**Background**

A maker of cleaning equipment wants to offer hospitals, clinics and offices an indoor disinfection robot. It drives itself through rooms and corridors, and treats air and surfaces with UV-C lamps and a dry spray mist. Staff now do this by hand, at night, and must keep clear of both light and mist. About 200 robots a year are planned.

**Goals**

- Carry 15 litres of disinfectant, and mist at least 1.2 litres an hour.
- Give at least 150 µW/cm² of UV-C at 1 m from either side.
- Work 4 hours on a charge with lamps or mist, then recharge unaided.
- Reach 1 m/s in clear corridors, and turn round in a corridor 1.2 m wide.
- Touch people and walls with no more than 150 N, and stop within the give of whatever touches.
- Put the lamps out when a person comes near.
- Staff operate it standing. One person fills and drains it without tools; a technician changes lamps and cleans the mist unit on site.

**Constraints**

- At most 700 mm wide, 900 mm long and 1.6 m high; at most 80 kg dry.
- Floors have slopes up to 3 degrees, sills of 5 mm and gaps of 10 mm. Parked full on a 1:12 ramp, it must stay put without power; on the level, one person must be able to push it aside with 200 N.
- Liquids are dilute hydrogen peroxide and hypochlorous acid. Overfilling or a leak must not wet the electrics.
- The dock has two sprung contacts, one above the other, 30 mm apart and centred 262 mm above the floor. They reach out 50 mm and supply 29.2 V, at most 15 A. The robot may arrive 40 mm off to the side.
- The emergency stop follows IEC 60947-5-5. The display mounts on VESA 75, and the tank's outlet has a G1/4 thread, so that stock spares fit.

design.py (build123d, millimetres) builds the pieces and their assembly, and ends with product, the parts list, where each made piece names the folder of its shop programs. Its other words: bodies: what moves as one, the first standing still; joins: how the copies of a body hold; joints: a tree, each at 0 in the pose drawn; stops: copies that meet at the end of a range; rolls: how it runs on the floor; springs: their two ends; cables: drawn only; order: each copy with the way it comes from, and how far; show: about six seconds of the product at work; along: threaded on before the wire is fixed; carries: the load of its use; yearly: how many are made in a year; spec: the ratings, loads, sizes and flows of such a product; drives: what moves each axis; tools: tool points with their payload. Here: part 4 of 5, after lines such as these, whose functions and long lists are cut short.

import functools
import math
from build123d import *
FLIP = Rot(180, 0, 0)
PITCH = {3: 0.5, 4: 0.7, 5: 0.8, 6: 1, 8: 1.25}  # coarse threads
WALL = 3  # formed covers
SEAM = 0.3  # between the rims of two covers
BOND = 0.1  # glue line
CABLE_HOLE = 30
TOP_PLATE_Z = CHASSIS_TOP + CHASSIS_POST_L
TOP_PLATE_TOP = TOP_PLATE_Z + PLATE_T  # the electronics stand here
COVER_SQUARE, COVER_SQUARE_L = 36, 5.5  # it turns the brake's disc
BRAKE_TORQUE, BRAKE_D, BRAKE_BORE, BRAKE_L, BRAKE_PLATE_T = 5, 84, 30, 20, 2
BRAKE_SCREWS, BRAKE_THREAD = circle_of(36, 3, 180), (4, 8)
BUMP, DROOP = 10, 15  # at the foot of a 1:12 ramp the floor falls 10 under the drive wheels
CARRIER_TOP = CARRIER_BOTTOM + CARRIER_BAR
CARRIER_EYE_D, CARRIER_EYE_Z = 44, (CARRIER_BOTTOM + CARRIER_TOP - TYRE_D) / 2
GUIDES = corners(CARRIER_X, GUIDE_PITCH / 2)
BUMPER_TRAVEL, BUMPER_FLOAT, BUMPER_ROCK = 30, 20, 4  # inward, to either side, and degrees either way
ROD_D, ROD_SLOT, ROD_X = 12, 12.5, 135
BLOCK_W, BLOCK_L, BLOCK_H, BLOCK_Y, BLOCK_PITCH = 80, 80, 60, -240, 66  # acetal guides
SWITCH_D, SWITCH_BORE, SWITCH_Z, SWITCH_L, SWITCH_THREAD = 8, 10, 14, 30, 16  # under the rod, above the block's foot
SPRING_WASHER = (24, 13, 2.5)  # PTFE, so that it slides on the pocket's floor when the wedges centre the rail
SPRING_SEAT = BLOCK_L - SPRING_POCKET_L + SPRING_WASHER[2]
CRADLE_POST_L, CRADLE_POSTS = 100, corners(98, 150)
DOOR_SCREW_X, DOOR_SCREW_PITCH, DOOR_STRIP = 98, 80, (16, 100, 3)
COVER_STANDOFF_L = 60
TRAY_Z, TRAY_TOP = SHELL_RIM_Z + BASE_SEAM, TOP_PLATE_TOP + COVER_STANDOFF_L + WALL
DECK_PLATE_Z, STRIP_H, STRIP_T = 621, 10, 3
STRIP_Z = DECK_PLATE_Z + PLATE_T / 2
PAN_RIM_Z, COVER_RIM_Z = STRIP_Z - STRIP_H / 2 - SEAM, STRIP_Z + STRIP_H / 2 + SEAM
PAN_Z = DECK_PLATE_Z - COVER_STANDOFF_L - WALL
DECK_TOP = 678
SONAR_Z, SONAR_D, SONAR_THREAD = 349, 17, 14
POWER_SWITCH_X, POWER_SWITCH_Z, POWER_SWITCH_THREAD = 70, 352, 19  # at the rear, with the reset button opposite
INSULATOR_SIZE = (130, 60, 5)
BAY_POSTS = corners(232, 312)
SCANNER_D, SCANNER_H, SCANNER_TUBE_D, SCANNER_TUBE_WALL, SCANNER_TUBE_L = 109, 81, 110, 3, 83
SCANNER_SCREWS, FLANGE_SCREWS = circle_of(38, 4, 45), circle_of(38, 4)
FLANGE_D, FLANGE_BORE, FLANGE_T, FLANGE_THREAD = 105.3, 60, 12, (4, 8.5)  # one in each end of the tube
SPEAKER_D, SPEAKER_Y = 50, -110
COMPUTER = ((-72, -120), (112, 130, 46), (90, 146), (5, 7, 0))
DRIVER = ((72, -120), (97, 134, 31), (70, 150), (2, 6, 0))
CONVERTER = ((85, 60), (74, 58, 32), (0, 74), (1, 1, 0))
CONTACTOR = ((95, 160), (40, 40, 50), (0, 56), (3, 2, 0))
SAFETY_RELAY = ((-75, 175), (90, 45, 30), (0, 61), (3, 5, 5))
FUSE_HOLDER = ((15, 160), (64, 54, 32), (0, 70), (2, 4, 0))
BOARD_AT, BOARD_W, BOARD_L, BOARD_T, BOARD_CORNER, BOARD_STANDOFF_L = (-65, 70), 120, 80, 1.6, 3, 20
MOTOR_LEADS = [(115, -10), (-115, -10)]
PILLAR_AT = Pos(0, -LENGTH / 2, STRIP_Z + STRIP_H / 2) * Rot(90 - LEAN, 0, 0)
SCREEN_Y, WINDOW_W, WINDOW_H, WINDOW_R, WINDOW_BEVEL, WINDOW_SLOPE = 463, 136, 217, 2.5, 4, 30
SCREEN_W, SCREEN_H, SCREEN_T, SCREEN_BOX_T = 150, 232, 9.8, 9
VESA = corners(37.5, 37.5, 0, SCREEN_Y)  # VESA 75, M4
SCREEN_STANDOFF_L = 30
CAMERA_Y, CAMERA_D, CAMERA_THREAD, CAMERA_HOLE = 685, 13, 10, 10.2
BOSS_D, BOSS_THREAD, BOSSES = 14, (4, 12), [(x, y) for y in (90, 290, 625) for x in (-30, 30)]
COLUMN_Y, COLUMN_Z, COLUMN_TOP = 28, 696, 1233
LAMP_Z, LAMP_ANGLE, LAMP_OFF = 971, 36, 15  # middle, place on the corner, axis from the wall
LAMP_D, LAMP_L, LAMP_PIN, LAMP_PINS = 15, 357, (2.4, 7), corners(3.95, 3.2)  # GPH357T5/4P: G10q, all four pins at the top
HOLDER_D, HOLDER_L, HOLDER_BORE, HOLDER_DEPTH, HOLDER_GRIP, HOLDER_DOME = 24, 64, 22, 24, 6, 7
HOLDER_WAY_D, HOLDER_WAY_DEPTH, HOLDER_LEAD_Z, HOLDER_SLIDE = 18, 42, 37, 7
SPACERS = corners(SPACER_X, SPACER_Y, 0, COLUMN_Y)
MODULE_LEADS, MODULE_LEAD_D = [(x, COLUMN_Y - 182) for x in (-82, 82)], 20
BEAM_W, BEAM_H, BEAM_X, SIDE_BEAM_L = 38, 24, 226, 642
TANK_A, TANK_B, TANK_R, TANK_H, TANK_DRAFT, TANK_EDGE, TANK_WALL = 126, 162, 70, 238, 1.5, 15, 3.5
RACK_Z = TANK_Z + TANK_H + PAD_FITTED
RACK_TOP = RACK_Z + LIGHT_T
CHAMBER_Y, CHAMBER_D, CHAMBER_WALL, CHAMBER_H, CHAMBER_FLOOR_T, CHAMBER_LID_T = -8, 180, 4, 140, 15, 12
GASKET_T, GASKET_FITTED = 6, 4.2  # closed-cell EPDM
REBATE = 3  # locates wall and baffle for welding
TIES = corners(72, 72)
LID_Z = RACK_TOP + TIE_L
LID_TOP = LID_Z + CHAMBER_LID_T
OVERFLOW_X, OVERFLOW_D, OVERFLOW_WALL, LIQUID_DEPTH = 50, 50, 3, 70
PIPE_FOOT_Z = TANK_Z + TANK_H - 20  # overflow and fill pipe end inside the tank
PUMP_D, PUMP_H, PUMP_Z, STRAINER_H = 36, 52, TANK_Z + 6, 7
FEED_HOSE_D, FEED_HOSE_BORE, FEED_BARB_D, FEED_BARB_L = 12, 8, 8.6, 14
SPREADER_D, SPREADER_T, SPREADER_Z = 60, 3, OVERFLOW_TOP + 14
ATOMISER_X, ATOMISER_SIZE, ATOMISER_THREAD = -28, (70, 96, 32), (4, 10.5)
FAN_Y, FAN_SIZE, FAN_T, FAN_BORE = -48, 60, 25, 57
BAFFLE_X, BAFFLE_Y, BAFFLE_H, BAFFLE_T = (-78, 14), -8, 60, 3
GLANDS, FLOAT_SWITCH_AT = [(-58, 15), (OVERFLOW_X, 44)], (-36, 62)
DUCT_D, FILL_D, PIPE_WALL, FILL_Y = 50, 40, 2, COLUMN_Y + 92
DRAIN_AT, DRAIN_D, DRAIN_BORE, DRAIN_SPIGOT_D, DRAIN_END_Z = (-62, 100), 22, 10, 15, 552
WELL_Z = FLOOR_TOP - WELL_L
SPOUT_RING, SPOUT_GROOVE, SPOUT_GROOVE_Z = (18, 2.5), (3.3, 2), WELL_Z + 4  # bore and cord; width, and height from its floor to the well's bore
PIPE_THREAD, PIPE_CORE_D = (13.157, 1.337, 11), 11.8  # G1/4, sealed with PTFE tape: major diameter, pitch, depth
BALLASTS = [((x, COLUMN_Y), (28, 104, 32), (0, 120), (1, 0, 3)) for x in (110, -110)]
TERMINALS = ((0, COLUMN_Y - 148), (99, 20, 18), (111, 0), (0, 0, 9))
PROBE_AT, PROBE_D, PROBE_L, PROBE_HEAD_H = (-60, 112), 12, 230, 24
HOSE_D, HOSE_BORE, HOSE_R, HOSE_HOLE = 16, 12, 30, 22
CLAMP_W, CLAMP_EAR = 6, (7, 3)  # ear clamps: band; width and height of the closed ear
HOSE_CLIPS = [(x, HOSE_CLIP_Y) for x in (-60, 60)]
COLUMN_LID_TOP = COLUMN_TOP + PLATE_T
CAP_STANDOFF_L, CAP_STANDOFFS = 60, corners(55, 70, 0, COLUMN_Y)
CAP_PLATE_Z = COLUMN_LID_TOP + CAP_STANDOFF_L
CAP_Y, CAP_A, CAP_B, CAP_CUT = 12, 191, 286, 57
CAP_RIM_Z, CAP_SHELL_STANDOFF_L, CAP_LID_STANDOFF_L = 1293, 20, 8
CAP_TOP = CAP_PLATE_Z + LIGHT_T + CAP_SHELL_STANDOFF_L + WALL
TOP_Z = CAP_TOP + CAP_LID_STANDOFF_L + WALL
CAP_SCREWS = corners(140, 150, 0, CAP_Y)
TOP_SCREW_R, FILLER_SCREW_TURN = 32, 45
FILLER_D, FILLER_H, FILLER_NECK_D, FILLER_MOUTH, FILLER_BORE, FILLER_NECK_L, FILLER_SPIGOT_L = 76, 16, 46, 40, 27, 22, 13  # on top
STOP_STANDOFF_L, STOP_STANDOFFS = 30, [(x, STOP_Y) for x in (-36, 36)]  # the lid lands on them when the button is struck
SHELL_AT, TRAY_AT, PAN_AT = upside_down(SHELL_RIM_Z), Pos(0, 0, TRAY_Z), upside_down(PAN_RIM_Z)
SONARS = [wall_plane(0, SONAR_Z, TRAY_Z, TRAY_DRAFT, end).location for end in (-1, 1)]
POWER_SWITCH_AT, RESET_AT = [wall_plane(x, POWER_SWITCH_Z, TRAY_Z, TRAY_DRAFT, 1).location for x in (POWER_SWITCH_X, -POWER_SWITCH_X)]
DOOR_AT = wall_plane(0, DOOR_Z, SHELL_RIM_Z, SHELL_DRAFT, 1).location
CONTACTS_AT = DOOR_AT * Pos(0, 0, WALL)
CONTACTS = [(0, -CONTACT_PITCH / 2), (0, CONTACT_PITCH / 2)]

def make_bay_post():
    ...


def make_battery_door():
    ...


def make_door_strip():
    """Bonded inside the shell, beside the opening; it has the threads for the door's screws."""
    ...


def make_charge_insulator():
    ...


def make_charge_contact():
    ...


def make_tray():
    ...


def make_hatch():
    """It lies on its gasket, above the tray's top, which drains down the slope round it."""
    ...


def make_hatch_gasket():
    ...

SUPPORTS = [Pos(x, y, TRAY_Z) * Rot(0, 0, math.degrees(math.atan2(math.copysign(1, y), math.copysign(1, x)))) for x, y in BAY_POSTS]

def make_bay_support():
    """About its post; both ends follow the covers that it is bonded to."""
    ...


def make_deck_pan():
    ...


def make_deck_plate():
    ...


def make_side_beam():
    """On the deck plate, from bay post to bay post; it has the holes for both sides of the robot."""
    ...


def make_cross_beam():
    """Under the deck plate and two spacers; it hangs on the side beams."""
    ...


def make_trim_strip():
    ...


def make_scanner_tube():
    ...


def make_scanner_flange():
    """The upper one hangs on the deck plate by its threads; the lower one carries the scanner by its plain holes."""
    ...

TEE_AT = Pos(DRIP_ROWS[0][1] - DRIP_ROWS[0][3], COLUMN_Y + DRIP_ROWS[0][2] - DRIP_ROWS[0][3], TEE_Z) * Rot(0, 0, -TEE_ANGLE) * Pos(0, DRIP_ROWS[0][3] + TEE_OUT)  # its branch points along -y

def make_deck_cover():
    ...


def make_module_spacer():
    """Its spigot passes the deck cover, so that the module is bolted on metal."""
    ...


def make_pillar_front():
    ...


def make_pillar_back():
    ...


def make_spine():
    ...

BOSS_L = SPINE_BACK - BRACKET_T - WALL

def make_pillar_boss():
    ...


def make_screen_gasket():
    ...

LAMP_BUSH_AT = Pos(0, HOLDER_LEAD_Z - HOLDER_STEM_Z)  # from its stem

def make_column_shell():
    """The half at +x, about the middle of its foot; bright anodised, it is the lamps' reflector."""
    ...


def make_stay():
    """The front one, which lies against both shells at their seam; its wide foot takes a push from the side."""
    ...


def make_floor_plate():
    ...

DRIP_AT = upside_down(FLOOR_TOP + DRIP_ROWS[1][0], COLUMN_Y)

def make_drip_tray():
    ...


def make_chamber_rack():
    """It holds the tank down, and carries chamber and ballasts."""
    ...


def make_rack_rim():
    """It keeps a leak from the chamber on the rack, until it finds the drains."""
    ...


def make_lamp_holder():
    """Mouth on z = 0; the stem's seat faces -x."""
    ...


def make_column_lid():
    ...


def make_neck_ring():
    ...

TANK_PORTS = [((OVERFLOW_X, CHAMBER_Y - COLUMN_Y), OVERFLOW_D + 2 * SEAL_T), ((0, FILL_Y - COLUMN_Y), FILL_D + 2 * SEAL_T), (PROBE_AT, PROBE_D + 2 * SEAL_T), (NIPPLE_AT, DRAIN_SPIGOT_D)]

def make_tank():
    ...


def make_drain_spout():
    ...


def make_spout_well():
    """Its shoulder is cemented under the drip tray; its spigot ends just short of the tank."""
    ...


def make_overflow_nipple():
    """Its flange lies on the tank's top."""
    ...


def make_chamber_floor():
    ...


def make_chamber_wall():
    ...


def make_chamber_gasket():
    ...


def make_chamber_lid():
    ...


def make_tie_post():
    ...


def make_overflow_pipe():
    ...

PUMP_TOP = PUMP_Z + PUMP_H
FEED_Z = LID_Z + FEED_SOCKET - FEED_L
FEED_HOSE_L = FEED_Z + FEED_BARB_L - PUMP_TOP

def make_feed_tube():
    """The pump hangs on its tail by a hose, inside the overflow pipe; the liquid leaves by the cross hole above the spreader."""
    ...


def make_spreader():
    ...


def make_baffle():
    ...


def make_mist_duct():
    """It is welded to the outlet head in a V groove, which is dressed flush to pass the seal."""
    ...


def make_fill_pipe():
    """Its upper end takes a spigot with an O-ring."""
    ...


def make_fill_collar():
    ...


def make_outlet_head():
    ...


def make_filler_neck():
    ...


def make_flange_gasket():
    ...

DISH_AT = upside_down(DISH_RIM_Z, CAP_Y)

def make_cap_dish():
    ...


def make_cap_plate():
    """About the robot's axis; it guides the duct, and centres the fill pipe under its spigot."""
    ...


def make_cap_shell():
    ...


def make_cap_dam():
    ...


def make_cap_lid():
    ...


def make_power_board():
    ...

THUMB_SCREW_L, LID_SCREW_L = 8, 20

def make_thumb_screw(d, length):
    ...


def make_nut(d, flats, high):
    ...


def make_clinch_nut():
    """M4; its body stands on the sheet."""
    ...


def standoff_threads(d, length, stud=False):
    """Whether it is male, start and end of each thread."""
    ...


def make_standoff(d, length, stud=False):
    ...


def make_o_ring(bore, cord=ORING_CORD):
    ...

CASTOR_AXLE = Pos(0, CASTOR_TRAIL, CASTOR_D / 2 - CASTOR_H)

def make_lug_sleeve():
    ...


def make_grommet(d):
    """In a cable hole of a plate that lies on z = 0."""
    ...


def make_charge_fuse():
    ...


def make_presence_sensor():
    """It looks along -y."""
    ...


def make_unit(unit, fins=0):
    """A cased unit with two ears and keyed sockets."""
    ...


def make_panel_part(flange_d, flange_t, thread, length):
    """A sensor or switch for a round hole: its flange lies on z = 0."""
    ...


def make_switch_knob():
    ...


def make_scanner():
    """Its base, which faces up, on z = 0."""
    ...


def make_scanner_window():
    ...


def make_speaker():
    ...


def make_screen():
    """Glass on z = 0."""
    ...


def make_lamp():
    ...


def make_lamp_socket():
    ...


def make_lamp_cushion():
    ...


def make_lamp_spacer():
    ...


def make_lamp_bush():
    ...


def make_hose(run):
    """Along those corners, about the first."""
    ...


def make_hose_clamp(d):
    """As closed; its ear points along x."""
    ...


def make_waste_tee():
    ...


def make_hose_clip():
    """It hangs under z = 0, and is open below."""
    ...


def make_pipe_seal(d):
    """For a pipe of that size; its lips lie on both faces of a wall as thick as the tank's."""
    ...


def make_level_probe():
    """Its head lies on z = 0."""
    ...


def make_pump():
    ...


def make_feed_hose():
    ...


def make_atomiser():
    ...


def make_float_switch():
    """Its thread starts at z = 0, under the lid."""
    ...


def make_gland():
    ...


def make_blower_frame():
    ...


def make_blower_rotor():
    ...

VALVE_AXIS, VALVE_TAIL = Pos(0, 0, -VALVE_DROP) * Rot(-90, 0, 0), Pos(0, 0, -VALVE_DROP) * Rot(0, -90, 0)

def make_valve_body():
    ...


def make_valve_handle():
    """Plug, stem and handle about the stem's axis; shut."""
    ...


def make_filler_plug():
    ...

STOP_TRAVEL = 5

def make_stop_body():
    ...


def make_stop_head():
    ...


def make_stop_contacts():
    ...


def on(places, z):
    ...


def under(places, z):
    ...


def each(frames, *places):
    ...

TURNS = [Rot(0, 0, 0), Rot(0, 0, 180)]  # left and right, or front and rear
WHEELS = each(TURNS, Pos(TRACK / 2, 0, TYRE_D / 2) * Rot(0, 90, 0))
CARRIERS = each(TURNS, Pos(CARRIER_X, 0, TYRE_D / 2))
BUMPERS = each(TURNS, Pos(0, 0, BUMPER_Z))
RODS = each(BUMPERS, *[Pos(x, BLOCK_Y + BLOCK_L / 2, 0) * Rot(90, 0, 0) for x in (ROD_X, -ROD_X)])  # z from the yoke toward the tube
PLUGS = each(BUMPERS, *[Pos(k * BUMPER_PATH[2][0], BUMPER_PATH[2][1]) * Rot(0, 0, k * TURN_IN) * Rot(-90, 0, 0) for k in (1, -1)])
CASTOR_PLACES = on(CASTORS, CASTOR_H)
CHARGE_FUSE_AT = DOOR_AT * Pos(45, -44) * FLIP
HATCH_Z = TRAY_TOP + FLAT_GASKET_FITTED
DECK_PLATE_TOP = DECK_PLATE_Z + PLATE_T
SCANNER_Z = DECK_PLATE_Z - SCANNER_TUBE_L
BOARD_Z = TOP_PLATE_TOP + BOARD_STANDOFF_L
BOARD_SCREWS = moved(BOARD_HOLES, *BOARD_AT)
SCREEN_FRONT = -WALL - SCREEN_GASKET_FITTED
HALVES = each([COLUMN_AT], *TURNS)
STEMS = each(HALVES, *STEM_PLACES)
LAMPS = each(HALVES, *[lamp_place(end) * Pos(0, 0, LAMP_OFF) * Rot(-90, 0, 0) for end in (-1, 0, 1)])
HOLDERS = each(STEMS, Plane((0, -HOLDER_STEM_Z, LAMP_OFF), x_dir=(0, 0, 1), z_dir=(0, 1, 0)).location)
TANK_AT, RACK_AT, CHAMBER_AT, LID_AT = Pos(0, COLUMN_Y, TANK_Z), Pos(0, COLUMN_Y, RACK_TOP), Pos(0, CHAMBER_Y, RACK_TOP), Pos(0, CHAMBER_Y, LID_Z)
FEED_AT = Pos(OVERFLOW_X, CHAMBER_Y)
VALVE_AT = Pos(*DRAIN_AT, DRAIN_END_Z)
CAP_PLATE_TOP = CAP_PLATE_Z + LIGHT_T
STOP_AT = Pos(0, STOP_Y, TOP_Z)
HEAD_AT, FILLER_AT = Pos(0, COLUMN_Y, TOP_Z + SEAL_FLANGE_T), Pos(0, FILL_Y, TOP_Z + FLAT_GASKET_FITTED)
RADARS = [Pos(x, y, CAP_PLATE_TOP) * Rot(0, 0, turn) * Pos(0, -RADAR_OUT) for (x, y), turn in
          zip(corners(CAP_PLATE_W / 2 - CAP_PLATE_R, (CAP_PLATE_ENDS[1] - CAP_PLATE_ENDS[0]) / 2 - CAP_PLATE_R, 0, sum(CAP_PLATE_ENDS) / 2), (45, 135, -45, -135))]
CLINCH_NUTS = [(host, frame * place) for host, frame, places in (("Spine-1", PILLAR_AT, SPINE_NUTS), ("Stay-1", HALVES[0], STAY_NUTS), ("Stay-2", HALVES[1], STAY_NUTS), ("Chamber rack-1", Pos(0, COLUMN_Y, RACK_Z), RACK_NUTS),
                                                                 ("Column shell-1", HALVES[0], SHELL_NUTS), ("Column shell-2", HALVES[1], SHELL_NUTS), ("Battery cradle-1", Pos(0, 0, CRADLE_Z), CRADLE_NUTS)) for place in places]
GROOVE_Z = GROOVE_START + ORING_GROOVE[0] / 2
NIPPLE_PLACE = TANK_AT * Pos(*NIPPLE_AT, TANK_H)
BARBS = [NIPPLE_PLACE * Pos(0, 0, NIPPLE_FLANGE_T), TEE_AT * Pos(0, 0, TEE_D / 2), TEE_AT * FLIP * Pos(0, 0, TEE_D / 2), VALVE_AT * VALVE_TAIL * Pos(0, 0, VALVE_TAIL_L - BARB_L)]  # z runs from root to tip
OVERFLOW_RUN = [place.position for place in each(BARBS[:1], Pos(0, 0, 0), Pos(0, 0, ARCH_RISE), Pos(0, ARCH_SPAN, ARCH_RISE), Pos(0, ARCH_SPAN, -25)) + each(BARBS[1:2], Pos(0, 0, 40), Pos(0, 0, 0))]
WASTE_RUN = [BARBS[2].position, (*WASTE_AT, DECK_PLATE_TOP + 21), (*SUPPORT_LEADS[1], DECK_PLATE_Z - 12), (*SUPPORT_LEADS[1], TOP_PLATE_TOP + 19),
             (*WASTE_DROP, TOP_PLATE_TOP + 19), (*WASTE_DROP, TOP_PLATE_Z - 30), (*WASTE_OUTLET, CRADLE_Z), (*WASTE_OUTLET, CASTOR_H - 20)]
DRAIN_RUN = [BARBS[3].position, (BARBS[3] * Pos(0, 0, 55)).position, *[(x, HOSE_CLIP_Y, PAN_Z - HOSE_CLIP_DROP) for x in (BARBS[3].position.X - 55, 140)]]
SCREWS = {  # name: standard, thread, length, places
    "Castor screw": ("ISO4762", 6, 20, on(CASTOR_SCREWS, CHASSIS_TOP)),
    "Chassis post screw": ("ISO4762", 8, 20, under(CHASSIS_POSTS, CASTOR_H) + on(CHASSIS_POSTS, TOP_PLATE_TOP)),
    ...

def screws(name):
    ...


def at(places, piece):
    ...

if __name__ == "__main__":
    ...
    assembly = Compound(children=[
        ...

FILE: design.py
        *at(each([DOOR_AT], *under([(-DOOR_SCREW_X, 0), (DOOR_SCREW_X, 0)], -WALL - BOND)), make_door_strip()),  # Door strip
        DOOR_AT * make_battery_door(),  # Battery door-1
        CHARGE_FUSE_AT * make_charge_fuse(),  # Charge fuse-1
        CONTACTS_AT * make_charge_insulator(),  # Charge insulator-1
        *at(each([CONTACTS_AT], *on(CONTACTS, INSULATOR_SIZE[2])), make_charge_contact()),  # Charge contact
        *at(each([CONTACTS_AT], *under(CONTACTS, INSULATOR_SIZE[2])), make_lug_sleeve()),  # Lug sleeve

        Pos(*COMPUTER[0], TOP_PLATE_TOP) * make_unit(COMPUTER, 12),  # Computer-1
        Pos(*DRIVER[0], TOP_PLATE_TOP) * make_unit(DRIVER, 10),  # Motor driver-1
        Pos(*CONVERTER[0], TOP_PLATE_TOP) * make_unit(CONVERTER, 8),  # Converter-1
        Pos(*CONTACTOR[0], TOP_PLATE_TOP) * make_unit(CONTACTOR),  # Contactor-1
        Pos(*SAFETY_RELAY[0], TOP_PLATE_TOP) * make_unit(SAFETY_RELAY),  # Safety relay-1
        Pos(*FUSE_HOLDER[0], TOP_PLATE_TOP) * make_unit(FUSE_HOLDER),  # Main fuse-1
        *at(on(BOARD_SCREWS, TOP_PLATE_TOP), make_standoff(3, BOARD_STANDOFF_L)),  # Board standoff
        Pos(*BOARD_AT, BOARD_Z) * make_power_board(),  # Power board-1
        TRAY_AT * make_tray(),  # Tray-1
        Pos(0, 0, TRAY_TOP) * make_hatch_gasket(),  # Hatch gasket-1
        Pos(0, 0, HATCH_Z) * make_hatch(),  # Hatch-1
        *at(SONARS, make_panel_part(SONAR_D, 1.5, SONAR_THREAD, 22)),  # Ultrasonic sensor
        *at(each(SONARS, Pos(0, 0, -WALL) * FLIP), make_nut(SONAR_THREAD, 18, 4)),  # Sensor nut
        POWER_SWITCH_AT * make_panel_part(24, 2, POWER_SWITCH_THREAD, 32),  # Power switch-1
        POWER_SWITCH_AT * Pos(0, 0, 1.5) * make_switch_knob(),  # Power switch knob-1
        RESET_AT * make_panel_part(22, 2, POWER_SWITCH_THREAD, 18),  # Reset button-1
        *at(each([POWER_SWITCH_AT, RESET_AT], Pos(0, 0, -WALL) * FLIP), make_nut(POWER_SWITCH_THREAD, 22, 3)),  # Power switch nut
        *at(on(BAY_POSTS, TOP_PLATE_TOP), make_bay_post()),  # Bay post
        *at(SUPPORTS, make_bay_support()),  # Bay support
        PAN_AT * make_deck_pan(),  # Deck pan-1
        Pos(0, SPEAKER_Y, PAN_Z + WALL) * make_speaker(),  # Speaker-1
        Pos(0, 0, DECK_PLATE_Z) * make_deck_plate(),  # Deck plate-1
        *at(each(TURNS, Pos(BEAM_X, 0, DECK_PLATE_TOP)), make_side_beam()),  # Side beam
        *at([Pos(0, y, DECK_PLATE_Z) * Rot(180, 0, 90) for _, y in SPACERS[:2]], make_cross_beam()),  # Cross beam
        *at(on(MOTOR_LEADS, TOP_PLATE_Z) + on([(0, 0)], DECK_PLATE_Z), make_grommet(CABLE_HOLE)),  # Grommet
        *at(each(TURNS, Pos(0, 0, STRIP_Z)), make_trim_strip()),  # Trim strip
        Pos(0, 0, SCANNER_Z) * make_scanner_tube(),  # Scanner tube-1
        *at([Pos(0, 0, z) for z in (DECK_PLATE_Z - FLANGE_T, SCANNER_Z)], make_scanner_flange()),  # Scanner flange
        Pos(0, 0, SCANNER_Z) * make_scanner(),  # Laser scanner-1
        Pos(0, 0, SCANNER_Z - SCANNER_H + 12) * make_scanner_window(),  # Scanner window-1
        *at(on(SPACERS, DECK_PLATE_TOP), make_module_spacer()),  # Module spacer
        Pos(0, 0, COVER_RIM_Z) * make_deck_cover(),  # Deck cover-1
        PILLAR_AT * make_spine(),  # Spine-1
        PILLAR_AT * make_pillar_back(),  # Pillar back-1
        PILLAR_AT * make_pillar_front(),  # Pillar front-1
        *at(each([PILLAR_AT], *on(BOSSES, -WALL - BOSS_L)), make_pillar_boss()),  # Pillar boss
        PILLAR_AT * Pos(0, SCREEN_Y, SCREEN_FRONT) * make_screen(),  # Touch screen-1
        PILLAR_AT * Pos(0, SCREEN_Y, SCREEN_FRONT) * make_screen_gasket(),  # Screen gasket-1
        *at(each([PILLAR_AT], *under(VESA, SCREEN_FRONT - SCREEN_T - SCREEN_BOX_T)), make_standoff(4, SCREEN_STANDOFF_L, True)),  # Screen standoff
        PILLAR_AT * Pos(0, CAMERA_Y, 0) * make_panel_part(CAMERA_D, 1.2, CAMERA_THREAD, 22),  # Camera-1
        PILLAR_AT * Pos(0, CAMERA_Y, -WALL) * FLIP * make_nut(CAMERA_THREAD, 13, 3),  # Camera nut-1
        Pos(0, COLUMN_Y, DECK_TOP) * make_floor_plate(),  # Floor plate-1
        *at(on(MODULE_LEADS, DECK_TOP), make_grommet(MODULE_LEAD_D)),  # Module grommet
        DRIP_AT * make_drip_tray(),  # Drip tray-1
        Pos(*DRAIN_AT, WELL_Z) * make_spout_well(),  # Spout well-1
        TANK_AT * make_tank(),  # Tank-1
        VALVE_AT * make_drain_spout(),  # Drain spout-1
        VALVE_AT * make_valve_body(),  # Drain valve-1
        VALVE_AT * VALVE_AXIS * make_valve_handle(),  # Drain valve handle-1
        Pos(*DRAIN_AT, SPOUT_GROOVE_Z + SPOUT_GROOVE[0] / 2) * make_o_ring(*SPOUT_RING),  # Spout O-ring-1
        NIPPLE_PLACE * make_overflow_nipple(),  # Overflow nipple-1
        TEE_AT * make_waste_tee(),  # Waste tee-1
        Pos(OVERFLOW_RUN[0]) * make_hose(OVERFLOW_RUN),  # Overflow hose-1
        Pos(WASTE_RUN[0]) * make_hose(WASTE_RUN),  # Waste hose-1
        Pos(DRAIN_RUN[0]) * make_hose(DRAIN_RUN),  # Drain hose-1
        *at(each(BARBS, Pos(0, 0, 5)), make_hose_clamp(HOSE_D)),  # Hose clamp
        *at(on(HOSE_CLIPS, PAN_Z), make_hose_clip()),  # Hose clip
        TANK_AT * Pos(*TANK_PORTS[0][0], TANK_H) * make_pipe_seal(OVERFLOW_D),  # Overflow seal-1
        TANK_AT * Pos(*TANK_PORTS[1][0], TANK_H) * make_pipe_seal(FILL_D),  # Fill pipe seal-1
        TANK_AT * Pos(*PROBE_AT, TANK_H) * make_pipe_seal(PROBE_D),  # Probe seal-1
        RACK_AT * Pos(*PROBE_AT) * make_level_probe(),  # Level probe-1
        *at(HALVES, make_stay()),  # Stay
        *at([place for _, place in CLINCH_NUTS], make_clinch_nut()),  # Clinch nut
        Pos(0, COLUMN_Y, RACK_Z) * make_chamber_rack(),  # Chamber rack-1
        RACK_AT * make_rack_rim(),  # Rack rim-1
        *at(on([unit[0] for unit in BALLASTS], RACK_TOP), make_unit(BALLASTS[0])),  # Lamp ballast
        Pos(*TERMINALS[0], RACK_TOP) * make_unit(TERMINALS),  # Module connector-1
        *at(each([CHAMBER_AT], *on(TIES, 0)), make_tie_post()),  # Tie post
        CHAMBER_AT * make_chamber_floor(),  # Chamber floor-1
        CHAMBER_AT * Pos(0, 0, CHAMBER_FLOOR_T - REBATE) * make_chamber_wall(),  # Chamber wall-1
        FEED_AT * Pos(0, 0, PIPE_FOOT_Z) * make_overflow_pipe(),  # Overflow pipe-1
        CHAMBER_AT * Pos(ATOMISER_X, 0, CHAMBER_FLOOR_T) * make_atomiser(),  # Atomiser-1
        LID_AT * Pos(0, 0, -GASKET_FITTED) * make_chamber_gasket(),  # Chamber gasket-1
        LID_AT * make_chamber_lid(),  # Chamber lid-1
        LID_AT * Pos(sum(BAFFLE_X) / 2, BAFFLE_Y, REBATE - BAFFLE_H / 2) * Rot(90, 0, 0) * make_baffle(),  # Baffle-1
        FEED_AT * Pos(0, 0, FEED_Z) * make_feed_tube(),  # Feed tube-1
        FEED_AT * Pos(0, 0, SPREADER_Z) * make_spreader(),  # Spreader-1
        FEED_AT * Pos(0, 0, PUMP_TOP) * make_feed_hose(),  # Feed hose-1
        *at([FEED_AT * Pos(0, 0, z + (FEED_BARB_L - CLAMP_W) / 2) for z in (PUMP_TOP, FEED_Z)], make_hose_clamp(FEED_HOSE_D)),  # Feed hose clamp
        FEED_AT * Pos(0, 0, PUMP_Z) * make_pump(),  # Pump-1
        LID_AT * Pos(*FLOAT_SWITCH_AT) * make_float_switch(),  # Float switch-1
        *at(each([LID_AT], *on(GLANDS, CHAMBER_LID_T)), make_gland()),  # Cable gland
        LID_AT * Pos(0, FAN_Y, CHAMBER_LID_T) * make_blower_frame(),  # Blower frame-1
        LID_AT * Pos(0, FAN_Y, CHAMBER_LID_T) * make_blower_rotor(),  # Blower rotor-1
        *at([Pos(0, COLUMN_Y, z) for z in (LID_TOP, TOP_Z)], make_pipe_seal(DUCT_D)),  # Duct seal
        Pos(0, COLUMN_Y, LID_Z) * make_mist_duct(),  # Mist duct-1
        Pos(0, FILL_Y, PIPE_FOOT_Z) * make_fill_pipe(),  # Fill pipe-1
        Pos(0, FILL_Y, RACK_TOP) * make_fill_collar(),  # Fill collar-1
        *at(HALVES, make_column_shell()),  # Column shell
        *at(STEMS, make_lamp_spacer()),  # Holder spacer
        *at(HOLDERS, make_lamp_holder()),  # Lamp holder
        *at(each(STEMS, LAMP_BUSH_AT * Pos(0, 0, LAMP_OFF - HOLDER_WAY_D / 2) * FLIP), make_lamp_bush()),  # Holder bush
        *at(HOLDERS[::2], make_lamp_socket()),  # Lamp socket
        *at(HOLDERS[1::2], make_lamp_cushion()),  # Holder cushion
        *at(LAMPS, make_lamp()),  # UV lamp
        Pos(0, COLUMN_Y, COLUMN_TOP) * make_column_lid(),  # Column lid-1
        Pos(0, COLUMN_Y, COLUMN_LID_TOP) * make_neck_ring(),  # Neck ring-1
        *at(on(CAP_STANDOFFS, COLUMN_LID_TOP), make_standoff(6, CAP_STANDOFF_L)),  # Cap post
        DISH_AT * make_cap_dish(),  # Cap dish-1
        Pos(0, 0, CAP_PLATE_Z) * make_cap_plate(),  # Cap plate-1
        *at(RADARS, make_presence_sensor()),  # Presence sensor
        *at(on(CAP_SCREWS, CAP_PLATE_TOP), make_standoff(4, CAP_SHELL_STANDOFF_L)),  # Cap shell standoff
        *at(on(STOP_STANDOFFS, CAP_PLATE_TOP), make_standoff(4, STOP_STANDOFF_L)),  # Stop standoff
        Pos(0, CAP_Y, CAP_RIM_Z) * make_cap_shell(),  # Cap shell-1
        Pos(0, CAP_Y, CAP_TOP) * make_cap_dam(),  # Cap dam-1
        *at(on(CAP_SCREWS, CAP_TOP), make_standoff(4, CAP_LID_STANDOFF_L, True)),  # Cap lid standoff
        Pos(0, CAP_Y, CAP_TOP + SEAM) * make_cap_lid(),  # Cap lid-1
        FILLER_AT * Rot(0, 0, FILLER_SCREW_TURN) * FLIP * make_flange_gasket(),  # Flange gasket-1
        HEAD_AT * make_outlet_head(),  # Outlet head-1
        FILLER_AT * make_filler_neck(),  # Filler neck-1
        FILLER_AT * Pos(0, 0, GROOVE_Z - FILLER_NECK_L - FILLER_SPIGOT_L) * make_o_ring(33),  # Filler O-ring-1
        FILLER_AT * Pos(0, 0, FILLER_H) * make_filler_plug(),  # Filler plug-1
        STOP_AT * make_stop_body(),  # Emergency stop body-1
        STOP_AT * make_stop_head(),  # Emergency stop head-1
        STOP_AT * Pos(0, 0, -WALL) * FLIP * make_nut(22, 27, 6),  # Emergency stop nut-1
        STOP_AT * make_stop_contacts(),  # Emergency stop contacts-1
        *screws("Castor screw"),  # Castor screw
        *screws("Chassis post screw"),  # Chassis post screw
        *screws("Bay post screw"),  # Bay post screw
        *screws("Guide post screw"),  # Guide post screw
        *screws("Hub screw"),  # Hub screw
        *screws("Clamp screw"),  # Clamp screw
        *screws("Brake screw"),  # Brake screw
        *screws("Bumper guide screw"),  # Bumper guide screw
        *screws("Yoke screw"),  # Yoke screw
        *screws("Strap screw"),  # Strap screw
        *screws("Cradle screw"),  # Cradle screw
        *screws("Floor sensor screw"),  # Floor sensor screw
        *screws("Door screw"),  # Door screw
        *screws("Base shell screw"),  # Base shell screw
        *screws("Contact screw"),  # Contact screw
        *screws("Lug screw"),  # Lug screw
        *screws("Unit screw"),  # Unit screw
        *screws("Board screw"),  # Board screw
        *screws("Pan screw"),  # Pan screw
        *screws("Hatch post screw"),  # Hatch post screw
        *screws("Hatch screw"),  # Hatch screw
        *screws("Flange screw"),  # Flange screw
        *screws("Tube screw"),  # Tube screw
        *screws("Scanner screw"),  # Scanner screw
        *screws("Beam screw"),  # Beam screw
        *screws("Spacer screw"),  # Spacer screw
        *screws("Spine screw"),  # Spine screw
        *screws("Screen screw"),  # Screen screw
        *screws("Pillar screw"),  # Pillar screw
        *screws("Rack screw"),  # Rack screw
        *screws("Ballast screw"),  # Ballast screw
        *screws("Tie post screw"),  # Tie post screw
        *at(each([LID_AT], *on(TIES, CHAMBER_LID_T)), make_thumb_screw(5, LID_SCREW_L)),  # Chamber lid screw
        *screws("Atomiser screw"),  # Atomiser screw
        *screws("Blower screw"),  # Blower screw
        *screws("Column screw"),  # Column screw
        *screws("Holder screw"),  # Holder screw
        *screws("Column lid screw"),  # Column lid screw
        *screws("Cap post screw"),  # Cap post screw
        *screws("Dish screw"),  # Dish screw
        *screws("Cap shell screw"),  # Cap shell screw
        *screws("Outlet screw"),  # Outlet screw
        *screws("Cap lid screw"),  # Cap lid screw
    ])


# ================================================================ Product

def made(name, material, finish, **more):
    return {name: {"folder": name.lower().replace(" ", "_"), "material": material, "finish": finish, **more}}


def bought(name, what, material, finish, grams, *threads):
    return {name: {"bought": what, "material": material, "finish": finish, "grams": grams, **({"threads": list(threads)} if threads else {})}}


def thread(male, d, pitch, start, end, x=0, y=0):
    return {"male": male, "d": d, "pitch": pitch, "from": [x, y, start], "to": [x, y, end]}


def standoff(name, d, length, stud=False):
    return bought(name, f"hexagon standoff M{d} x {length}, {'male' if stud else 'female'}-female", "brass", "nickel", round(0.017 * d * d * length, 1), *[thread(male, d, PITCH[d], a, b) for male, a, b in standoff_threads(d, length, stud)])


def some(name, first, last=None):
    return [f"{name}-{k}" for k in range(first, (last or first) + 1)]


def point(place, x=0, y=0, z=0):
    return [round(v, 3) for v in (place * Pos(x, y, z)).position]


def way(place, x=0, y=0, z=1):
    return [round(v, 6) for v in (place * Pos(x, y, z)).position - place.position]


UP, DOWN = [0, 0, 1], [0, 0, -1]


def put(copies, source=None, travel=40):
    return {"put": [copies] if isinstance(copies, str) else copies, **({"from": list(source), "travel": travel} if source else {})}


def group(name, steps, source, travel):
    return [{"group": name, "steps": steps}, put("@" + name, source, travel)]


def drive_in(name, first=1, last=None, travel=None):
    """Screws, each along its own axis; those that point the same way in one step."""
    _, _, length, places = SCREWS[name]
    steps = {}
    for k in range(first, (last or len(places)) + 1):
        steps.setdefault(tuple(way(places[k - 1])), []).append(f"{name}-{k}")
    return [put(copies, source, travel or length + 2) for source, copies in steps.items()]


WHITE, GREY, DARK, STEEL, ALU, NATURAL = "#e9e8e4 plastic", "#8f8b87 plastic", "#26262a plastic", "stainless steel", "aluminium", "#dcdcd2 plastic"
CASTOR = "twin-wheel castor 100, plate 60 x 60 with four holes for M6, polyurethane treads, 80 kg"
MOTOR = "frameless outer-rotor torque motor 116 x 25, 24 V 200 W, 5 N m, 125 rpm, Hall sensors and thermistor"
WHEEL_BRAKE = f"slim spring-applied brake {BRAKE_D} x {BRAKE_L}, {BRAKE_TORQUE} N m, 24 V 12 W to release and 3 W to hold, disc for a {COVER_SQUARE} square"
ENCODER = "magnetic encoder ring and reader 52, 4096 lines"
STOP = "latching mushroom stop switch to IEC 60947-5-5, 2 NC, 24 V 3 A"
BLOWER = "sealed fan with brushless motor, 60 x 60 x 25, 24 V 2 W, 38 m3/h, IP68"
VALVE = "mini angle ball valve G1/4 with a tail for 12 mm hose, polypropylene, with its own seat friction"
HOSE = "spiral-reinforced hose 12 x 16"
SCANNER = "laser scanner, 16 lines, 360 degrees, 12 V 9 W"
MAIN_SWITCH = "rotary switch 19 mm for the battery's enable line, 36 V 2 A"
# These screws stand in a lock nut or in plastic. All others are locked by a dry patch, since liquid thread lock cracks ABS.
SELF_LOCKING = ("Castor screw", "Beam screw", "Bumper guide screw", "Pillar screw", "Atomiser screw", "Blower screw", "Outlet screw")
SEALING = ("Hatch screw", "Cap lid screw")

# The white ABS sheet has an acrylic cap layer, so that the lamps do not yellow it
PIECES = {
    **made("Chassis plate", "mild steel S235", "dark grey paint"), **made("Chassis post", "aluminium 6061-T6", "black anodised aluminium"), **made("Top plate", "aluminium 5052-H32", ALU),
    **made("Axle", "steel C45", "zinc steel"), **made("Hub", "aluminium 6061-T6", "black anodised aluminium"), **made("Hub cover", "aluminium 6061-T6", "black anodised aluminium"),
    **made("Wheel carrier", "aluminium 6061-T6", "black anodised aluminium"), **made("Axle clamp", "structural steel S355", "zinc steel"), **made("Guide post", "stainless steel 303", STEEL),
    **made("Buffer", "rubber NR", "black rubber"), **made("Wheel spring", "spring steel", "zinc steel"),
    **made("Bumper rail", "stainless steel 304", "#6f6c69 stainless steel"), **made("Bumper rod", "stainless steel 304", "#6f6c69 stainless steel"), **made("Bumper collar", "stainless steel 304", "#6f6c69 stainless steel"),
    **made("Bumper spring", "stainless steel 304", STEEL), **made("Bumper yoke", "mild steel S235", "zinc steel"), **made("Bumper guide", "acetal (POM)", "black plastic"), **made("Bumper wedge", "aluminium 6061-T6", "anodised aluminium"),
    **made("Battery cradle", "aluminium 5052-H32", ALU), **made("Battery strap", "aluminium 5052-H32", ALU), **made("Foam pad", "foam", "black foam"), **made("Battery door", "ABS", WHITE), **made("Door strip", "aluminium 5052-H32", ALU),
    **made("Base shell", "ABS", WHITE), **made("Charge insulator", "acetal (POM)", "black plastic"), **made("Charge contact", "brass C260", "nickel"), **made("Power board", "FR4", "green"),
    **made("Tray", "ABS", GREY), **made("Hatch", "ABS", GREY), **made("Bay post", "aluminium 6061-T6", ALU), **made("Bay support", "ABS", GREY), **made("Deck pan", "ABS", WHITE),
    **made("Deck plate", "aluminium 5052-H32", ALU), **made("Trim strip", "aluminium 6063-T6", "polished aluminium"), **made("Scanner tube", "aluminium 6063-T6", "black anodised aluminium"),
    **made("Side beam", "aluminium 5052-H32", ALU), **made("Cross beam", "aluminium 5052-H32", ALU), **made("Scanner flange", "aluminium 6061-T6", ALU), **made("Module spacer", "aluminium 6061-T6", ALU), **made("Deck cover", "ABS", WHITE),
    **made("Spine", "galvanised steel DX51D", "zinc steel"), **made("Pillar back", "ABS", WHITE), **made("Pillar front", "ABS", WHITE), **made("Pillar boss", "ABS", NATURAL), **made("Screen gasket", "foam", "black foam"),
    **made("Floor plate", "aluminium 5052-H32", "black anodised aluminium"), **made("Drip tray", "ABS", DARK), **made("Spout well", "ABS", DARK), **made("Tank", "HDPE", NATURAL), **made("Drain spout", "HDPE", NATURAL),
    **made("Stay", "aluminium 5052-H32", "black anodised aluminium"), **made("Chamber rack", "aluminium 5052-H32", "anodised aluminium"), **made("Rack rim", "ABS", DARK), **made("Tie post", "aluminium 6061-T6", ALU),
    **made("Chamber floor", "PP", NATURAL), **made("Chamber wall", "PP", NATURAL), **made("Overflow pipe", "PP", NATURAL), **made("Chamber gasket", "foam", "black foam"), **made("Chamber lid", "PP", NATURAL),
    **made("Baffle", "PP", NATURAL), **made("Feed tube", "PP", NATURAL), **made("Spreader", "PP", NATURAL), **made("Mist duct", "PP", NATURAL), **made("Fill pipe", "PP", NATURAL),
    **made("Column shell", "aluminium 5052-H32", "#8b8888 anodised aluminium"), **made("Lamp holder", "aluminium 6061-T6", "polished aluminium"), **made("Column lid", "aluminium 5052-H32", "#8b8888 anodised aluminium"),
    **made("Neck ring", "acetal (POM)", "black plastic"), **made("Cap dish", "ABS", WHITE), **made("Cap plate", "aluminium 5052-H32", ALU), **made("Cap shell", "ABS", WHITE), **made("Cap lid", "ABS", "#4a4a4d plastic"),
    **made("Outlet head", "PP", NATURAL), **made("Filler neck", "PP", NATURAL), **made("Fill collar", "PP", NATURAL), **made("Overflow nipple", "HDPE", NATURAL),
    **made("Hatch gasket", "foam", "grey foam"), **made("Flange gasket", "foam", "black foam"), **made("Cap dam", "foam", "black foam"),
    **bought("Castor mount", CASTOR, "zinc steel", "zinc steel", 190), "Lock nut": {"bought": "ISO7040 M6"}, "Clinch nut": {"bought": "CLINCH M4"}, **bought("Bumper washer", "PTFE slide washer 13 x 24 x 2.5", "PTFE", "white plastic", 1.7),
    **bought("Castor hood", CASTOR, "pa6", "black plastic", 130), **bought("Castor wheels", CASTOR, "pa6", "black plastic", 210),
    **bought("Stator key", "parallel key DIN 6885 A 6 x 6 x 16", "steel", "steel", 4), **bought("Wheel motor stator", MOTOR, "electrical steel and copper", "copper", 1150), **bought("Wheel motor rotor", MOTOR, "steel and NdFeB", "nickel", 360),
    **bought("Encoder reader", ENCODER, "FR4", "green", 6), **bought("Encoder ring", ENCODER, "ferrite", "black", 12),
    **bought("Wheel brake", WHEEL_BRAKE, "steel and copper", "zinc steel", 560, *[thread(False, BRAKE_THREAD[0], PITCH[BRAKE_THREAD[0]], 0, BRAKE_THREAD[1], x, y) for x, y in BRAKE_SCREWS]),
    **bought("Wheel brake disc", WHEEL_BRAKE, "steel with friction lining", "dark grey", 30),
    "Cover bearing inner ring": {"bought": "BEARING 6804"}, "Cover bearing outer ring": {"bought": "BEARING 6804"}, "Hub bearing inner ring": {"bought": "BEARING 6002"}, "Hub bearing outer ring": {"bought": "BEARING 6002"},
    **bought("Tyre", "solid rubber tyre 160 x 45, bore 130", "rubber", "black rubber", 330), **bought("Guide bush", "wrapped bush 12 x 14 x 15, PTFE lined", "steel with bronze and PTFE lining", "bronze", 4.5),
    **bought("Tube plug", "rubber end plug for tube 22 x 1.2", "rubber EPDM", "black rubber", 5), **bought("Bumper switch", "inductive proximity switch M8 x 1, 24 V, closed while it sees steel", "stainless steel", STEEL, 15, thread(True, SWITCH_D, 1, 0, -SWITCH_L)),
    **bought("Bumper switch nut", "lock nut M8 x 1", "brass", "nickel", 2, thread(False, SWITCH_D, 1, 0, 3)), **bought("Grommet", "open grommet for a 30 hole in 4 mm plate", "rubber EPDM", "black rubber", 4),
    **bought("Module grommet", "open grommet for a 20 hole in 4 mm plate", "rubber EPDM", "black rubber", 2.5), **bought("Lead bush", "insulating bush 9 x 10 x 6", "pa6", "white plastic", 0.1),
    **bought("Lug sleeve", "spacer sleeve 4.3 x 7 x 12", "brass", "nickel", 2.4),
    **bought("Battery", "lithium iron phosphate battery 25.6 V 36 Ah, with 60 A protection board, thermistor and enable input", "ABS", "#27476b plastic", 8600),
    **bought("Computer", "fanless navigation computer with inertial unit and wireless, 12 V 20 W", "aluminium", "black anodised aluminium", 650),
    **bought("Motor driver", "two-channel servo driver for hub motors, 24 V, 15 A a channel, 30 A peak, with forward and reverse enable inputs and two brake outputs", "aluminium", "black anodised aluminium", 430),
    **bought("Converter", "DC converter 24 V to 12 V, 10 A", "aluminium", ALU, 280), **bought("Contactor", "two-pole DC contactor 24 V coil, 50 A, with coil diode and mirror contact, on a base with a minus bar", "pa6", "black plastic", 130),
    **bought("Safety relay", "configurable two-channel safety relay 24 V, with twelve inputs, one contact output of 8 A, four semiconductor outputs of 2 A and a serial port", "pa6", "yellow plastic", 160),
    **bought("Main fuse", "fuse block 58 V with minus bar: main fuse 50 A, blade fuses 30, 15, 7.5 and 3 A", "pa6", "black plastic", 120), **bought("Charge fuse", "in-line holder with 20 A blade fuse, 58 V", "pa6", "black plastic", 12),
    **bought("Reset button", "piezo button 19 mm, 24 V 0.2 A", "stainless steel", STEEL, 20, thread(True, POWER_SWITCH_THREAD, 1, 0, -14)),
    **bought("Floor sensor", "time-of-flight depth sensor, 100 degrees wide, 2 m, 5 V 1 W, USB", "aluminium", "black anodised aluminium", 30),
    **bought("Presence sensor", "radar presence sensor 60 GHz, 120 degrees wide, 5 m, 24 V 0.5 W, contact that opens for a person", "ABS", "black plastic", 10),
    **bought("Thumb screw", "knurled thumb screw DIN 464 M4 x 8 with nylon patch", "stainless steel 303", STEEL, 8.4, thread(True, 4, PITCH[4], 0, -THUMB_SCREW_L)),
    **bought("Chamber lid screw", "knurled thumb screw DIN 464 M5 x 20 with nylon patch", "stainless steel 303", STEEL, 17, thread(True, 5, PITCH[5], 0, -LID_SCREW_L)),
    **bought("Ultrasonic sensor", "ultrasonic range sensor M14, 12 V, RS485", "pbt", "black plastic", 14, thread(True, SONAR_THREAD, 1, 0, -22)), **bought("Sensor nut", "panel nut M14 x 1", "pa6", "black plastic", 1, thread(False, SONAR_THREAD, 1, 0, 4)),
    **bought("Power switch", MAIN_SWITCH, "stainless steel", STEEL, 35, thread(True, POWER_SWITCH_THREAD, 1, 0, -14)), **bought("Power switch knob", MAIN_SWITCH, "pa6", "black plastic", 2),
    **bought("Power switch nut", "panel nut M19 x 1", "brass", "nickel", 4, thread(False, POWER_SWITCH_THREAD, 1, 0, 3)), **bought("Speaker", "voice loudspeaker 50 mm, 8 ohm, 2 W", "steel", "black", 28),
    **bought("Laser scanner", SCANNER, "aluminium", "black anodised aluminium", 820, *[thread(False, 4, 0.7, 0, -10, x, y) for x, y in SCANNER_SCREWS]), **bought("Scanner window", SCANNER, "PC", "#10283c plastic", 50),
    **bought("Touch screen", "touch screen 10.1 inch, 1280 x 800, 12 V 6 W, VESA 75", "glass and steel", "#232733 plastic", 560, *[thread(False, 4, 0.7, -SCREEN_T - SCREEN_BOX_T, 9 - SCREEN_T - SCREEN_BOX_T, x, y - SCREEN_Y) for x, y in VESA]),
    **bought("Camera", "USB camera in an M10 barrel, 5 V", "aluminium", "black plastic", 10, thread(True, CAMERA_THREAD, 0.75, 0, -22)), **bought("Camera nut", "panel nut M10 x 0.75", "brass", "nickel", 2, thread(False, CAMERA_THREAD, 0.75, 0, 3)),
    **bought("Drain valve", VALVE, "PP", "grey plastic", 14, thread(True, *PIPE_THREAD[:2], 0, PIPE_THREAD[2] - 2)), **bought("Drain valve handle", VALVE, "PP", "blue plastic", 4),
    **bought("Drain hose", HOSE + ", 360 long", "rubber EPDM", "black rubber", 40), **bought("Overflow hose", HOSE + ", 370 long", "rubber EPDM", "black rubber", 40), **bought("Waste hose", HOSE + ", 830 long", "rubber EPDM", "black rubber", 92),
    **bought("Waste tee", "reducing hose tee 12 x 8 x 12", "PVC", "grey plastic", 4), **bought("Hose clamp", "stepless ear clamp 17", "stainless steel", STEEL, 1.5), **bought("Hose clip", "self-adhesive clip for 16 mm", "pa6", "white plastic", 2),
    "Spout O-ring": {"bought": "ORING 18x2.5", "material": "rubber EPDM"},
    **bought("Overflow seal", "tank pipe seal for 50 mm pipe", "rubber EPDM", "black rubber", 9), **bought("Fill pipe seal", "tank pipe seal for 40 mm pipe", "rubber EPDM", "black rubber", 7),
    **bought("Probe seal", "tank pipe seal for 12 mm pipe", "rubber EPDM", "black rubber", 3), **bought("Duct seal", "tank pipe seal for 50 mm pipe", "rubber EPDM", "black rubber", 9),
    **bought("Feed hose", f"hose 8 x 12, {FEED_HOSE_L:.0f} long", "rubber EPDM", "black rubber", 20), **bought("Feed hose clamp", "stepless ear clamp 13.3", "stainless steel 316", STEEL, 1.2),
    **bought("Level probe", "capacitive level sensor, rod 12 x 230, 24 V, low and high outputs", "PP", "white plastic", 50),
    **bought("Lamp ballast", "electronic ballast for three UV lamps, 24 V 55 W, potted, with isolated outputs", "aluminium", ALU, 160), **bought("Module connector", "sealed plug-in terminal block, 16 poles, 15 A", "pa6 and brass", "grey plastic", 40),
    **bought("Atomiser", "six-head ultrasonic atomiser 1.7 MHz, 24 V 110 W, 1.5 l/h, with dry-run cut-out", "stainless steel 316", STEEL, 620),
    **bought("Pump", "submersible pump 24 V 4 W, 120 l/h, 2 m head, with 0.5 mm inlet strainer and a tail for 8 mm hose", "PP", "black plastic", 75), **bought("Float switch", "float switch M8, reed contact", "PP", "white plastic", 14, thread(True, 8, 1.25, 0, CHAMBER_LID_T + 2)),
    "Cable gland": {"bought": "GLAND M12"}, **bought("Blower frame", BLOWER, "pbt", "black plastic", 38), **bought("Blower rotor", BLOWER, "pbt", "dark grey plastic", 26),
    **bought("Holder spacer", "spacer sleeve 4.3 x 10 x 5", "stainless steel", STEEL, 2.5), **bought("Lamp socket", "splash-proof lamp socket G10q for a 19 cap, 22 x 24, with moulded-on lead, crimped pins and a separate plug housing", "silicone", "white rubber", 11),
    **bought("Holder cushion", "end cushion 22 x 24 for a T5 tube with a 19 cap", "silicone", "white rubber", 8), **bought("Holder bush", "insulating sleeve 6 x 8 x 10", "PPS", "grey plastic", 0.3),
    **bought("UV lamp", "UV-C germicidal lamp GPH357T5/4P, 17 W", "glass", "#e6e9ea plastic", 45),

    "Filler O-ring": {"bought": "ORING 33x2", "material": "rubber EPDM"}, **bought("Filler plug", "silicone plug 40 with pull tab", "silicone", "grey rubber", 20),
    **bought("Emergency stop body", STOP, "pa6", "yellow plastic", 14, thread(True, 22, 1.5, 0, -13)), **bought("Emergency stop head", STOP, "pa6", "red plastic", 14),
    **bought("Emergency stop nut", STOP, "pa6", "grey plastic", 4, thread(False, 22, 1.5, 0, 6)), **bought("Emergency stop contacts", STOP, "pa6", "grey plastic", 28),
    **standoff("Cover standoff", 4, COVER_STANDOFF_L), **standoff("Board standoff", 3, BOARD_STANDOFF_L), **standoff("Screen standoff", 4, SCREEN_STANDOFF_L, True), **standoff("Cradle post", 6, CRADLE_POST_L),
    **standoff("Cap post", 6, CAP_STANDOFF_L), **standoff("Cap shell standoff", 4, CAP_SHELL_STANDOFF_L), **standoff("Cap lid standoff", 4, CAP_LID_STANDOFF_L, True), **standoff("Stop standoff", 4, STOP_STANDOFF_L),
    **{name: {"bought": f"{standard} M{d}x{length}" + " with nylon patch" * (name not in SELF_LOCKING) + " and sealing head" * (name in SEALING), "finish": "black stainless steel" if name in ("Tube screw", "Hatch screw") else STEEL} for name, (standard, d, length, _) in SCREWS.items()},
}

SIDES, ENDS = ("left", "right"), ("front", "rear")
BODIES, JOINTS, JOINS, STOPS, SPRINGS = {"frame": []}, [], [], [], []


def joint(name, kind, parent, copies, place, axis, **more):
    """A body, and the joint of the same name that carries it."""
    BODIES[name] = copies
    JOINTS.append({"name": name, "type": kind, "on": parent, "moves": name, "at": place, "axis": axis, **more})


for n, side in enumerate(SIDES, 1):
    posts = (2 * n - 1, 2 * n)
    bushes = [f"Guide bush-{k + up}" for k in posts for up in (0, 4)]
    joint(f"{side} suspension", "slide", "frame", [f"{name}-{n}" for name in ("Wheel carrier", "Axle clamp", "Axle", "Lead bush", "Stator key", "Wheel motor stator", "Encoder reader", "Cover bearing inner ring", "Hub bearing inner ring", "Wheel brake")]
          + bushes + some("Clamp screw", *posts) + some("Brake screw", 3 * n - 2, 3 * n),
          point(CARRIERS[n - 1], z=CARRIER_EYE_Z), UP, range=[-DROOP, BUMP], holds_by="load")  # the springs press the wheel down until the floor stops it
    joint(f"{side} wheel", "hinge", f"{side} suspension", [f"{name}-{n}" for name in ("Hub", "Hub cover", "Tyre", "Wheel motor rotor", "Encoder ring", "Cover bearing outer ring", "Hub bearing outer ring", "Wheel brake disc")] + some("Hub screw", 6 * n - 5, 6 * n), point(WHEELS[n - 1]), [1, 0, 0])
    JOINS += [[f"{a}-{n}", f"{b}-{n}", how] for a, b, how in (("Wheel motor stator", "Axle", "glue"), ("Lead bush", "Axle", "glue"), ("Encoder reader", "Wheel motor stator", "glue"),
                                                             ("Wheel motor rotor", "Hub", "glue"), ("Tyre", "Hub", "glue"), ("Encoder ring", "Hub cover", "glue"), ("Cover bearing outer ring", "Hub cover", "press"), ("Hub bearing outer ring", "Hub", "press"))]
    JOINS += [[bush, f"Wheel carrier-{n}", "press"] for bush in bushes] + [[f"Buffer-{k + up}", f"Guide post-{k}", "press"] for k in posts for up in (0, 4)]  # the buffers are stretched on
    STOPS += [{"joint": f"{side} suspension", "at": limit, "between": [f"Wheel carrier-{n}", f"Buffer-{posts[0] + up}"]} for limit, up in ((-DROOP, 0), (BUMP, 4))]
    SPRINGS += [{"copy": f"Wheel spring-{k}", "from": [f"{side} suspension", [*GUIDES[k - 1], CARRIER_TOP]], "to": ["frame", [*GUIDES[k - 1], TOP_PLATE_Z]]} for k in posts]

for n, end in enumerate(ENDS, 1):
    rods = (2 * n - 1, 2 * n)
    joint(f"{end} bumper", "turn-slide", "frame", [f"Bumper rail-{n}", f"Bumper yoke-{n}"] + [f"{name}-{k}" for name in ("Bumper rod", "Bumper collar", "Bumper wedge", "Tube plug", "Yoke screw") for k in rods], point(RODS[2 * n - 2], -ROD_X, 0, SPRING_SEAT + (BUMPER_TRAVEL - SPRING_WASHER[2]) / 2), way(BUMPERS[n - 1], 0, 1, 0),
          about=UP, range={"slide": [0, BUMPER_TRAVEL], "turn": [-BUMPER_ROCK, BUMPER_ROCK]}, after={f"{end} bumper.slide": BUMPER_TRAVEL / 2})
    JOINS += [join for k in rods for join in ([f"Bumper rod-{k}", f"Bumper rail-{n}", "weld"], [f"Bumper collar-{k}", f"Bumper rod-{k}", "weld"], [f"Tube plug-{k}", f"Bumper rail-{n}", "press"])]  # TIG
    STOPS += [{"joint": f"{end} bumper.slide", "at": limit, "between": [copy, f"Bumper guide-{rods[0]}"]} for limit, copy in ((0, f"Bumper yoke-{n}"), (BUMPER_TRAVEL, f"Bumper collar-{rods[0]}"))]
    SPRINGS += [{"copy": f"Bumper spring-{k}", "from": ["frame", point(RODS[k - 1], z=SPRING_SEAT)], "to": [f"{end} bumper", point(RODS[k - 1], z=BLOCK_L + BUMPER_TRAVEL)]} for k in rods]

for n, place in enumerate(CASTOR_PLACES, 1):
    joint(f"castor {n} swivel", "hinge", "frame", [f"Castor hood-{n}"], point(place), UP)
    joint(f"castor {n} wheels", "hinge", f"castor {n} swivel", [f"Castor wheels-{n}"], point(place * CASTOR_AXLE), [1, 0, 0])

joint("blower", "hinge", "frame", ["Blower rotor-1"], point(LID_AT, 0, FAN_Y, CHAMBER_LID_T), UP)
joint("drain valve", "hinge", "frame", ["Drain valve handle-1"], point(VALVE_AT * VALVE_AXIS), way(VALVE_AXIS), range=[0, 90], holds_by=["Drain valve-1", "Drain valve handle-1"])
joint("stop button", "slide", "frame", ["Emergency stop head-1"], point(STOP_AT), DOWN, range=[0, STOP_TRAVEL], holds_by=["Emergency stop body-1", "Emergency stop head-1"])
joint("power switch", "hinge", "frame", ["Power switch knob-1"], point(POWER_SWITCH_AT), way(POWER_SWITCH_AT), range=[0, 90], holds_by=["Power switch-1", "Power switch knob-1"])
joint("filler plug", "slide", "frame", ["Filler plug-1"], [0, FILL_Y, TOP_Z], UP, range=[0, 30], loose=True)  # it sticks in the neck by its rubber, and is pulled out by its tab

# The PP and HDPE pieces are welded with hot gas; supports, bosses, door strips, speaker, drip tray, rack rim and tee are bonded with an elastic MS polymer, and the spout's well with ABS cement.
# Trim, pads, dam, clips, presence sensors, charge fuse and the gaskets of screen and hatch are stuck on with acrylic tape;
# duct, fill pipe and probe are pushed through the rubber lips of their seals
JOINS += [[f"{a}-1", f"{b}-1", "weld"] for a, b in (("Drain spout", "Tank"), ("Chamber wall", "Chamber floor"), ("Overflow pipe", "Chamber floor"), ("Baffle", "Chamber lid"), ("Feed tube", "Chamber lid"), ("Spreader", "Feed tube"), ("Mist duct", "Outlet head"),
                                                     ("Overflow nipple", "Tank"), ("Fill collar", "Fill pipe"))]
JOINS += [[support, cover, "glue"] for support in some("Bay support", 1, 4) for cover in ("Tray-1", "Deck pan-1")] + [[strip, "Deck plate-1", "glue"] for strip in some("Trim strip", 1, 2)]
JOINS += [[boss, "Pillar front-1", "glue"] for boss in some("Pillar boss", 1, len(BOSSES))] + [[f"Foam pad-{k}", f"Battery strap-{k}" if k < 3 else "Chamber rack-1", "glue"] for k in range(1, 5)]
JOINS += [["Speaker-1", "Deck pan-1", "glue"], ["Screen gasket-1", "Touch screen-1", "glue"], ["Drip tray-1", "Floor plate-1", "glue"], ["Fill pipe-1", "Fill pipe seal-1", "press"], ["Level probe-1", "Probe seal-1", "press"]]
JOINS += [["Spout well-1", "Drip tray-1", "glue"], ["Rack rim-1", "Chamber rack-1", "glue"], ["Mist duct-1", "Duct seal-1", "press"], ["Outlet head-1", "Duct seal-2", "press"]]
JOINS += [join for k, barb in enumerate(("Pump-1", "Feed tube-1"), 1) for join in (["Feed hose-1", barb, "press"], [f"Feed hose clamp-{k}", "Feed hose-1", "crimp"])]
JOINS += [[copy, host, "glue"] for name, count, host in (("Door strip", 2, "Base shell-1"), ("Charge fuse", 1, "Battery door-1"), ("Hatch gasket", 1, "Tray-1"), ("Hose clip", 2, "Deck pan-1"), ("Waste tee", 1, "Drip tray-1"),
                                                         ("Presence sensor", 4, "Cap plate-1"), ("Cap dam", 1, "Cap shell-1")) for copy in some(name, 1, count)]
HOSE_ENDS = (("Overflow hose-1", "Overflow nipple-1"), ("Overflow hose-1", "Waste tee-1"), ("Waste hose-1", "Waste tee-1"), ("Drain hose-1", "Drain valve-1"))
JOINS += [join for k, (hose, barb) in enumerate(HOSE_ENDS, 1) for join in ([hose, barb, "press"], [f"Hose clamp-{k}", hose, "crimp"])]
BOOTS = [f"{name}-{n}" for n in range(1, len(LAMPS) + 1) for name in ("Lamp socket", "Holder cushion")]
JOINS += [join for k, boot in enumerate(BOOTS) for join in ([boot, f"Lamp holder-{k + 1}", "glue"], [f"Holder bush-{k + 1}", f"Column shell-{k // 6 + 1}", "glue"])]  # silicone adhesive
JOINS += [[f"Clinch nut-{k}", host, "press"] for k, (host, _) in enumerate(CLINCH_NUTS, 1)]


def clinched(host):
    """The steps that press its nuts into a bent piece."""
    return [put(host), *[put(f"Clinch nut-{k}", way(place), 4) for k, (name, place) in enumerate(CLINCH_NUTS, 1) if name == host]]


def drive_steps(n):
    out, inward, posts = way(WHEELS[n - 1]), way(WHEELS[n - 1], z=-1), (2 * n - 1, 2 * n)
    return group(f"drive {n}", [
        put(f"Axle-{n}"), put(f"Stator key-{n}", DOWN, 10), put(f"Lead bush-{n}", UP, 10),
        *group(f"stator {n}", [put(f"Wheel motor stator-{n}"), put(f"Encoder reader-{n}", inward, 10)], out, 60),
        *group(f"hub cover {n}", [put(f"Hub cover-{n}"), put([f"Cover bearing inner ring-{n}", f"Cover bearing outer ring-{n}"], out, 15), put(f"Encoder ring-{n}", out, 10)], inward, 55),
        *group(f"hub {n}", [put(f"Hub-{n}"), put([f"Hub bearing inner ring-{n}", f"Hub bearing outer ring-{n}"], inward, 60), put(f"Wheel motor rotor-{n}", inward, 45), put(f"Tyre-{n}", inward, 55)], out, 65),
        *drive_in("Hub screw", 6 * n - 5, 6 * n), put([f"Wheel brake-{n}", f"Wheel brake disc-{n}"], inward, 50),
        *group(f"carrier {n}", [put(f"Wheel carrier-{n}"), put(some("Guide bush", *posts), DOWN, 20), put(some("Guide bush", posts[0] + 4, posts[1] + 4), UP, 20)], UP, 70),
        put(f"Axle clamp-{n}", DOWN, 20), *drive_in("Clamp screw", *posts), *drive_in("Brake screw", 3 * n - 2, 3 * n)], out, 140)


def bumper_steps(n):
    rods, out, inward = (2 * n - 1, 2 * n), way(RODS[2 * n - 1]), way(RODS[2 * n - 1], z=-1)
    return [*[step for k in rods for step in group(f"bumper guide {k}", [put(f"Bumper guide-{k}"), put(f"Bumper switch-{k}", inward, 35), put(f"Bumper switch nut-{k}", inward, 10)], UP, 30)],
            *group(f"bumper {n}", [put(f"Bumper rail-{n}"), put(some("Bumper rod", *rods), inward, 20), put(some("Bumper collar", *rods), inward, 90), *[put(f"Tube plug-{k}", way(PLUGS[k - 1]), 15) for k in rods],
                                   put(some("Bumper spring", *rods), inward, 90), put(some("Bumper washer", *rods), inward)], out, 100),
            put(some("Bumper wedge", *rods), inward, 28), put(f"Bumper yoke-{n}", inward, 20), *drive_in("Yoke screw", *rods)]


def holder_group(k):
    return {"group": f"holder {k}", "steps": [put(f"Lamp holder-{k}"), put(BOOTS[k - 1], way(HOLDERS[k - 1], z=-1), 30), put(f"Holder spacer-{k}", way(STEMS[k - 1], z=-1), 10)]}


def lamp_steps(n):
    upper, lower, stem = 2 * n - 1, 2 * n, STEMS[2 * n - 1]
    return [put(some("Holder bush", upper, lower), way(stem), 10), holder_group(upper), put(f"@holder {upper}", way(stem), 20), *drive_in("Holder screw", upper, upper),
            {"put": [f"UV lamp-{n}"], "path": [way(stem, 0, HOLDER_GRIP + LAMP_PIN[1] + 1, 0), way(stem, z=30)]},
            holder_group(lower), {"put": [f"@holder {lower}"], "path": [way(stem, 0, HOLDER_SLIDE, 0), way(stem, z=30)]}, *drive_in("Holder screw", lower, lower)]


def hose_group(name, *clamps):
    return {"group": name.lower(), "steps": [put(f"{name}-1"), *[put(f"Hose clamp-{k}", way(BARBS[k - 1], z=-1), 15) for k in clamps]]}
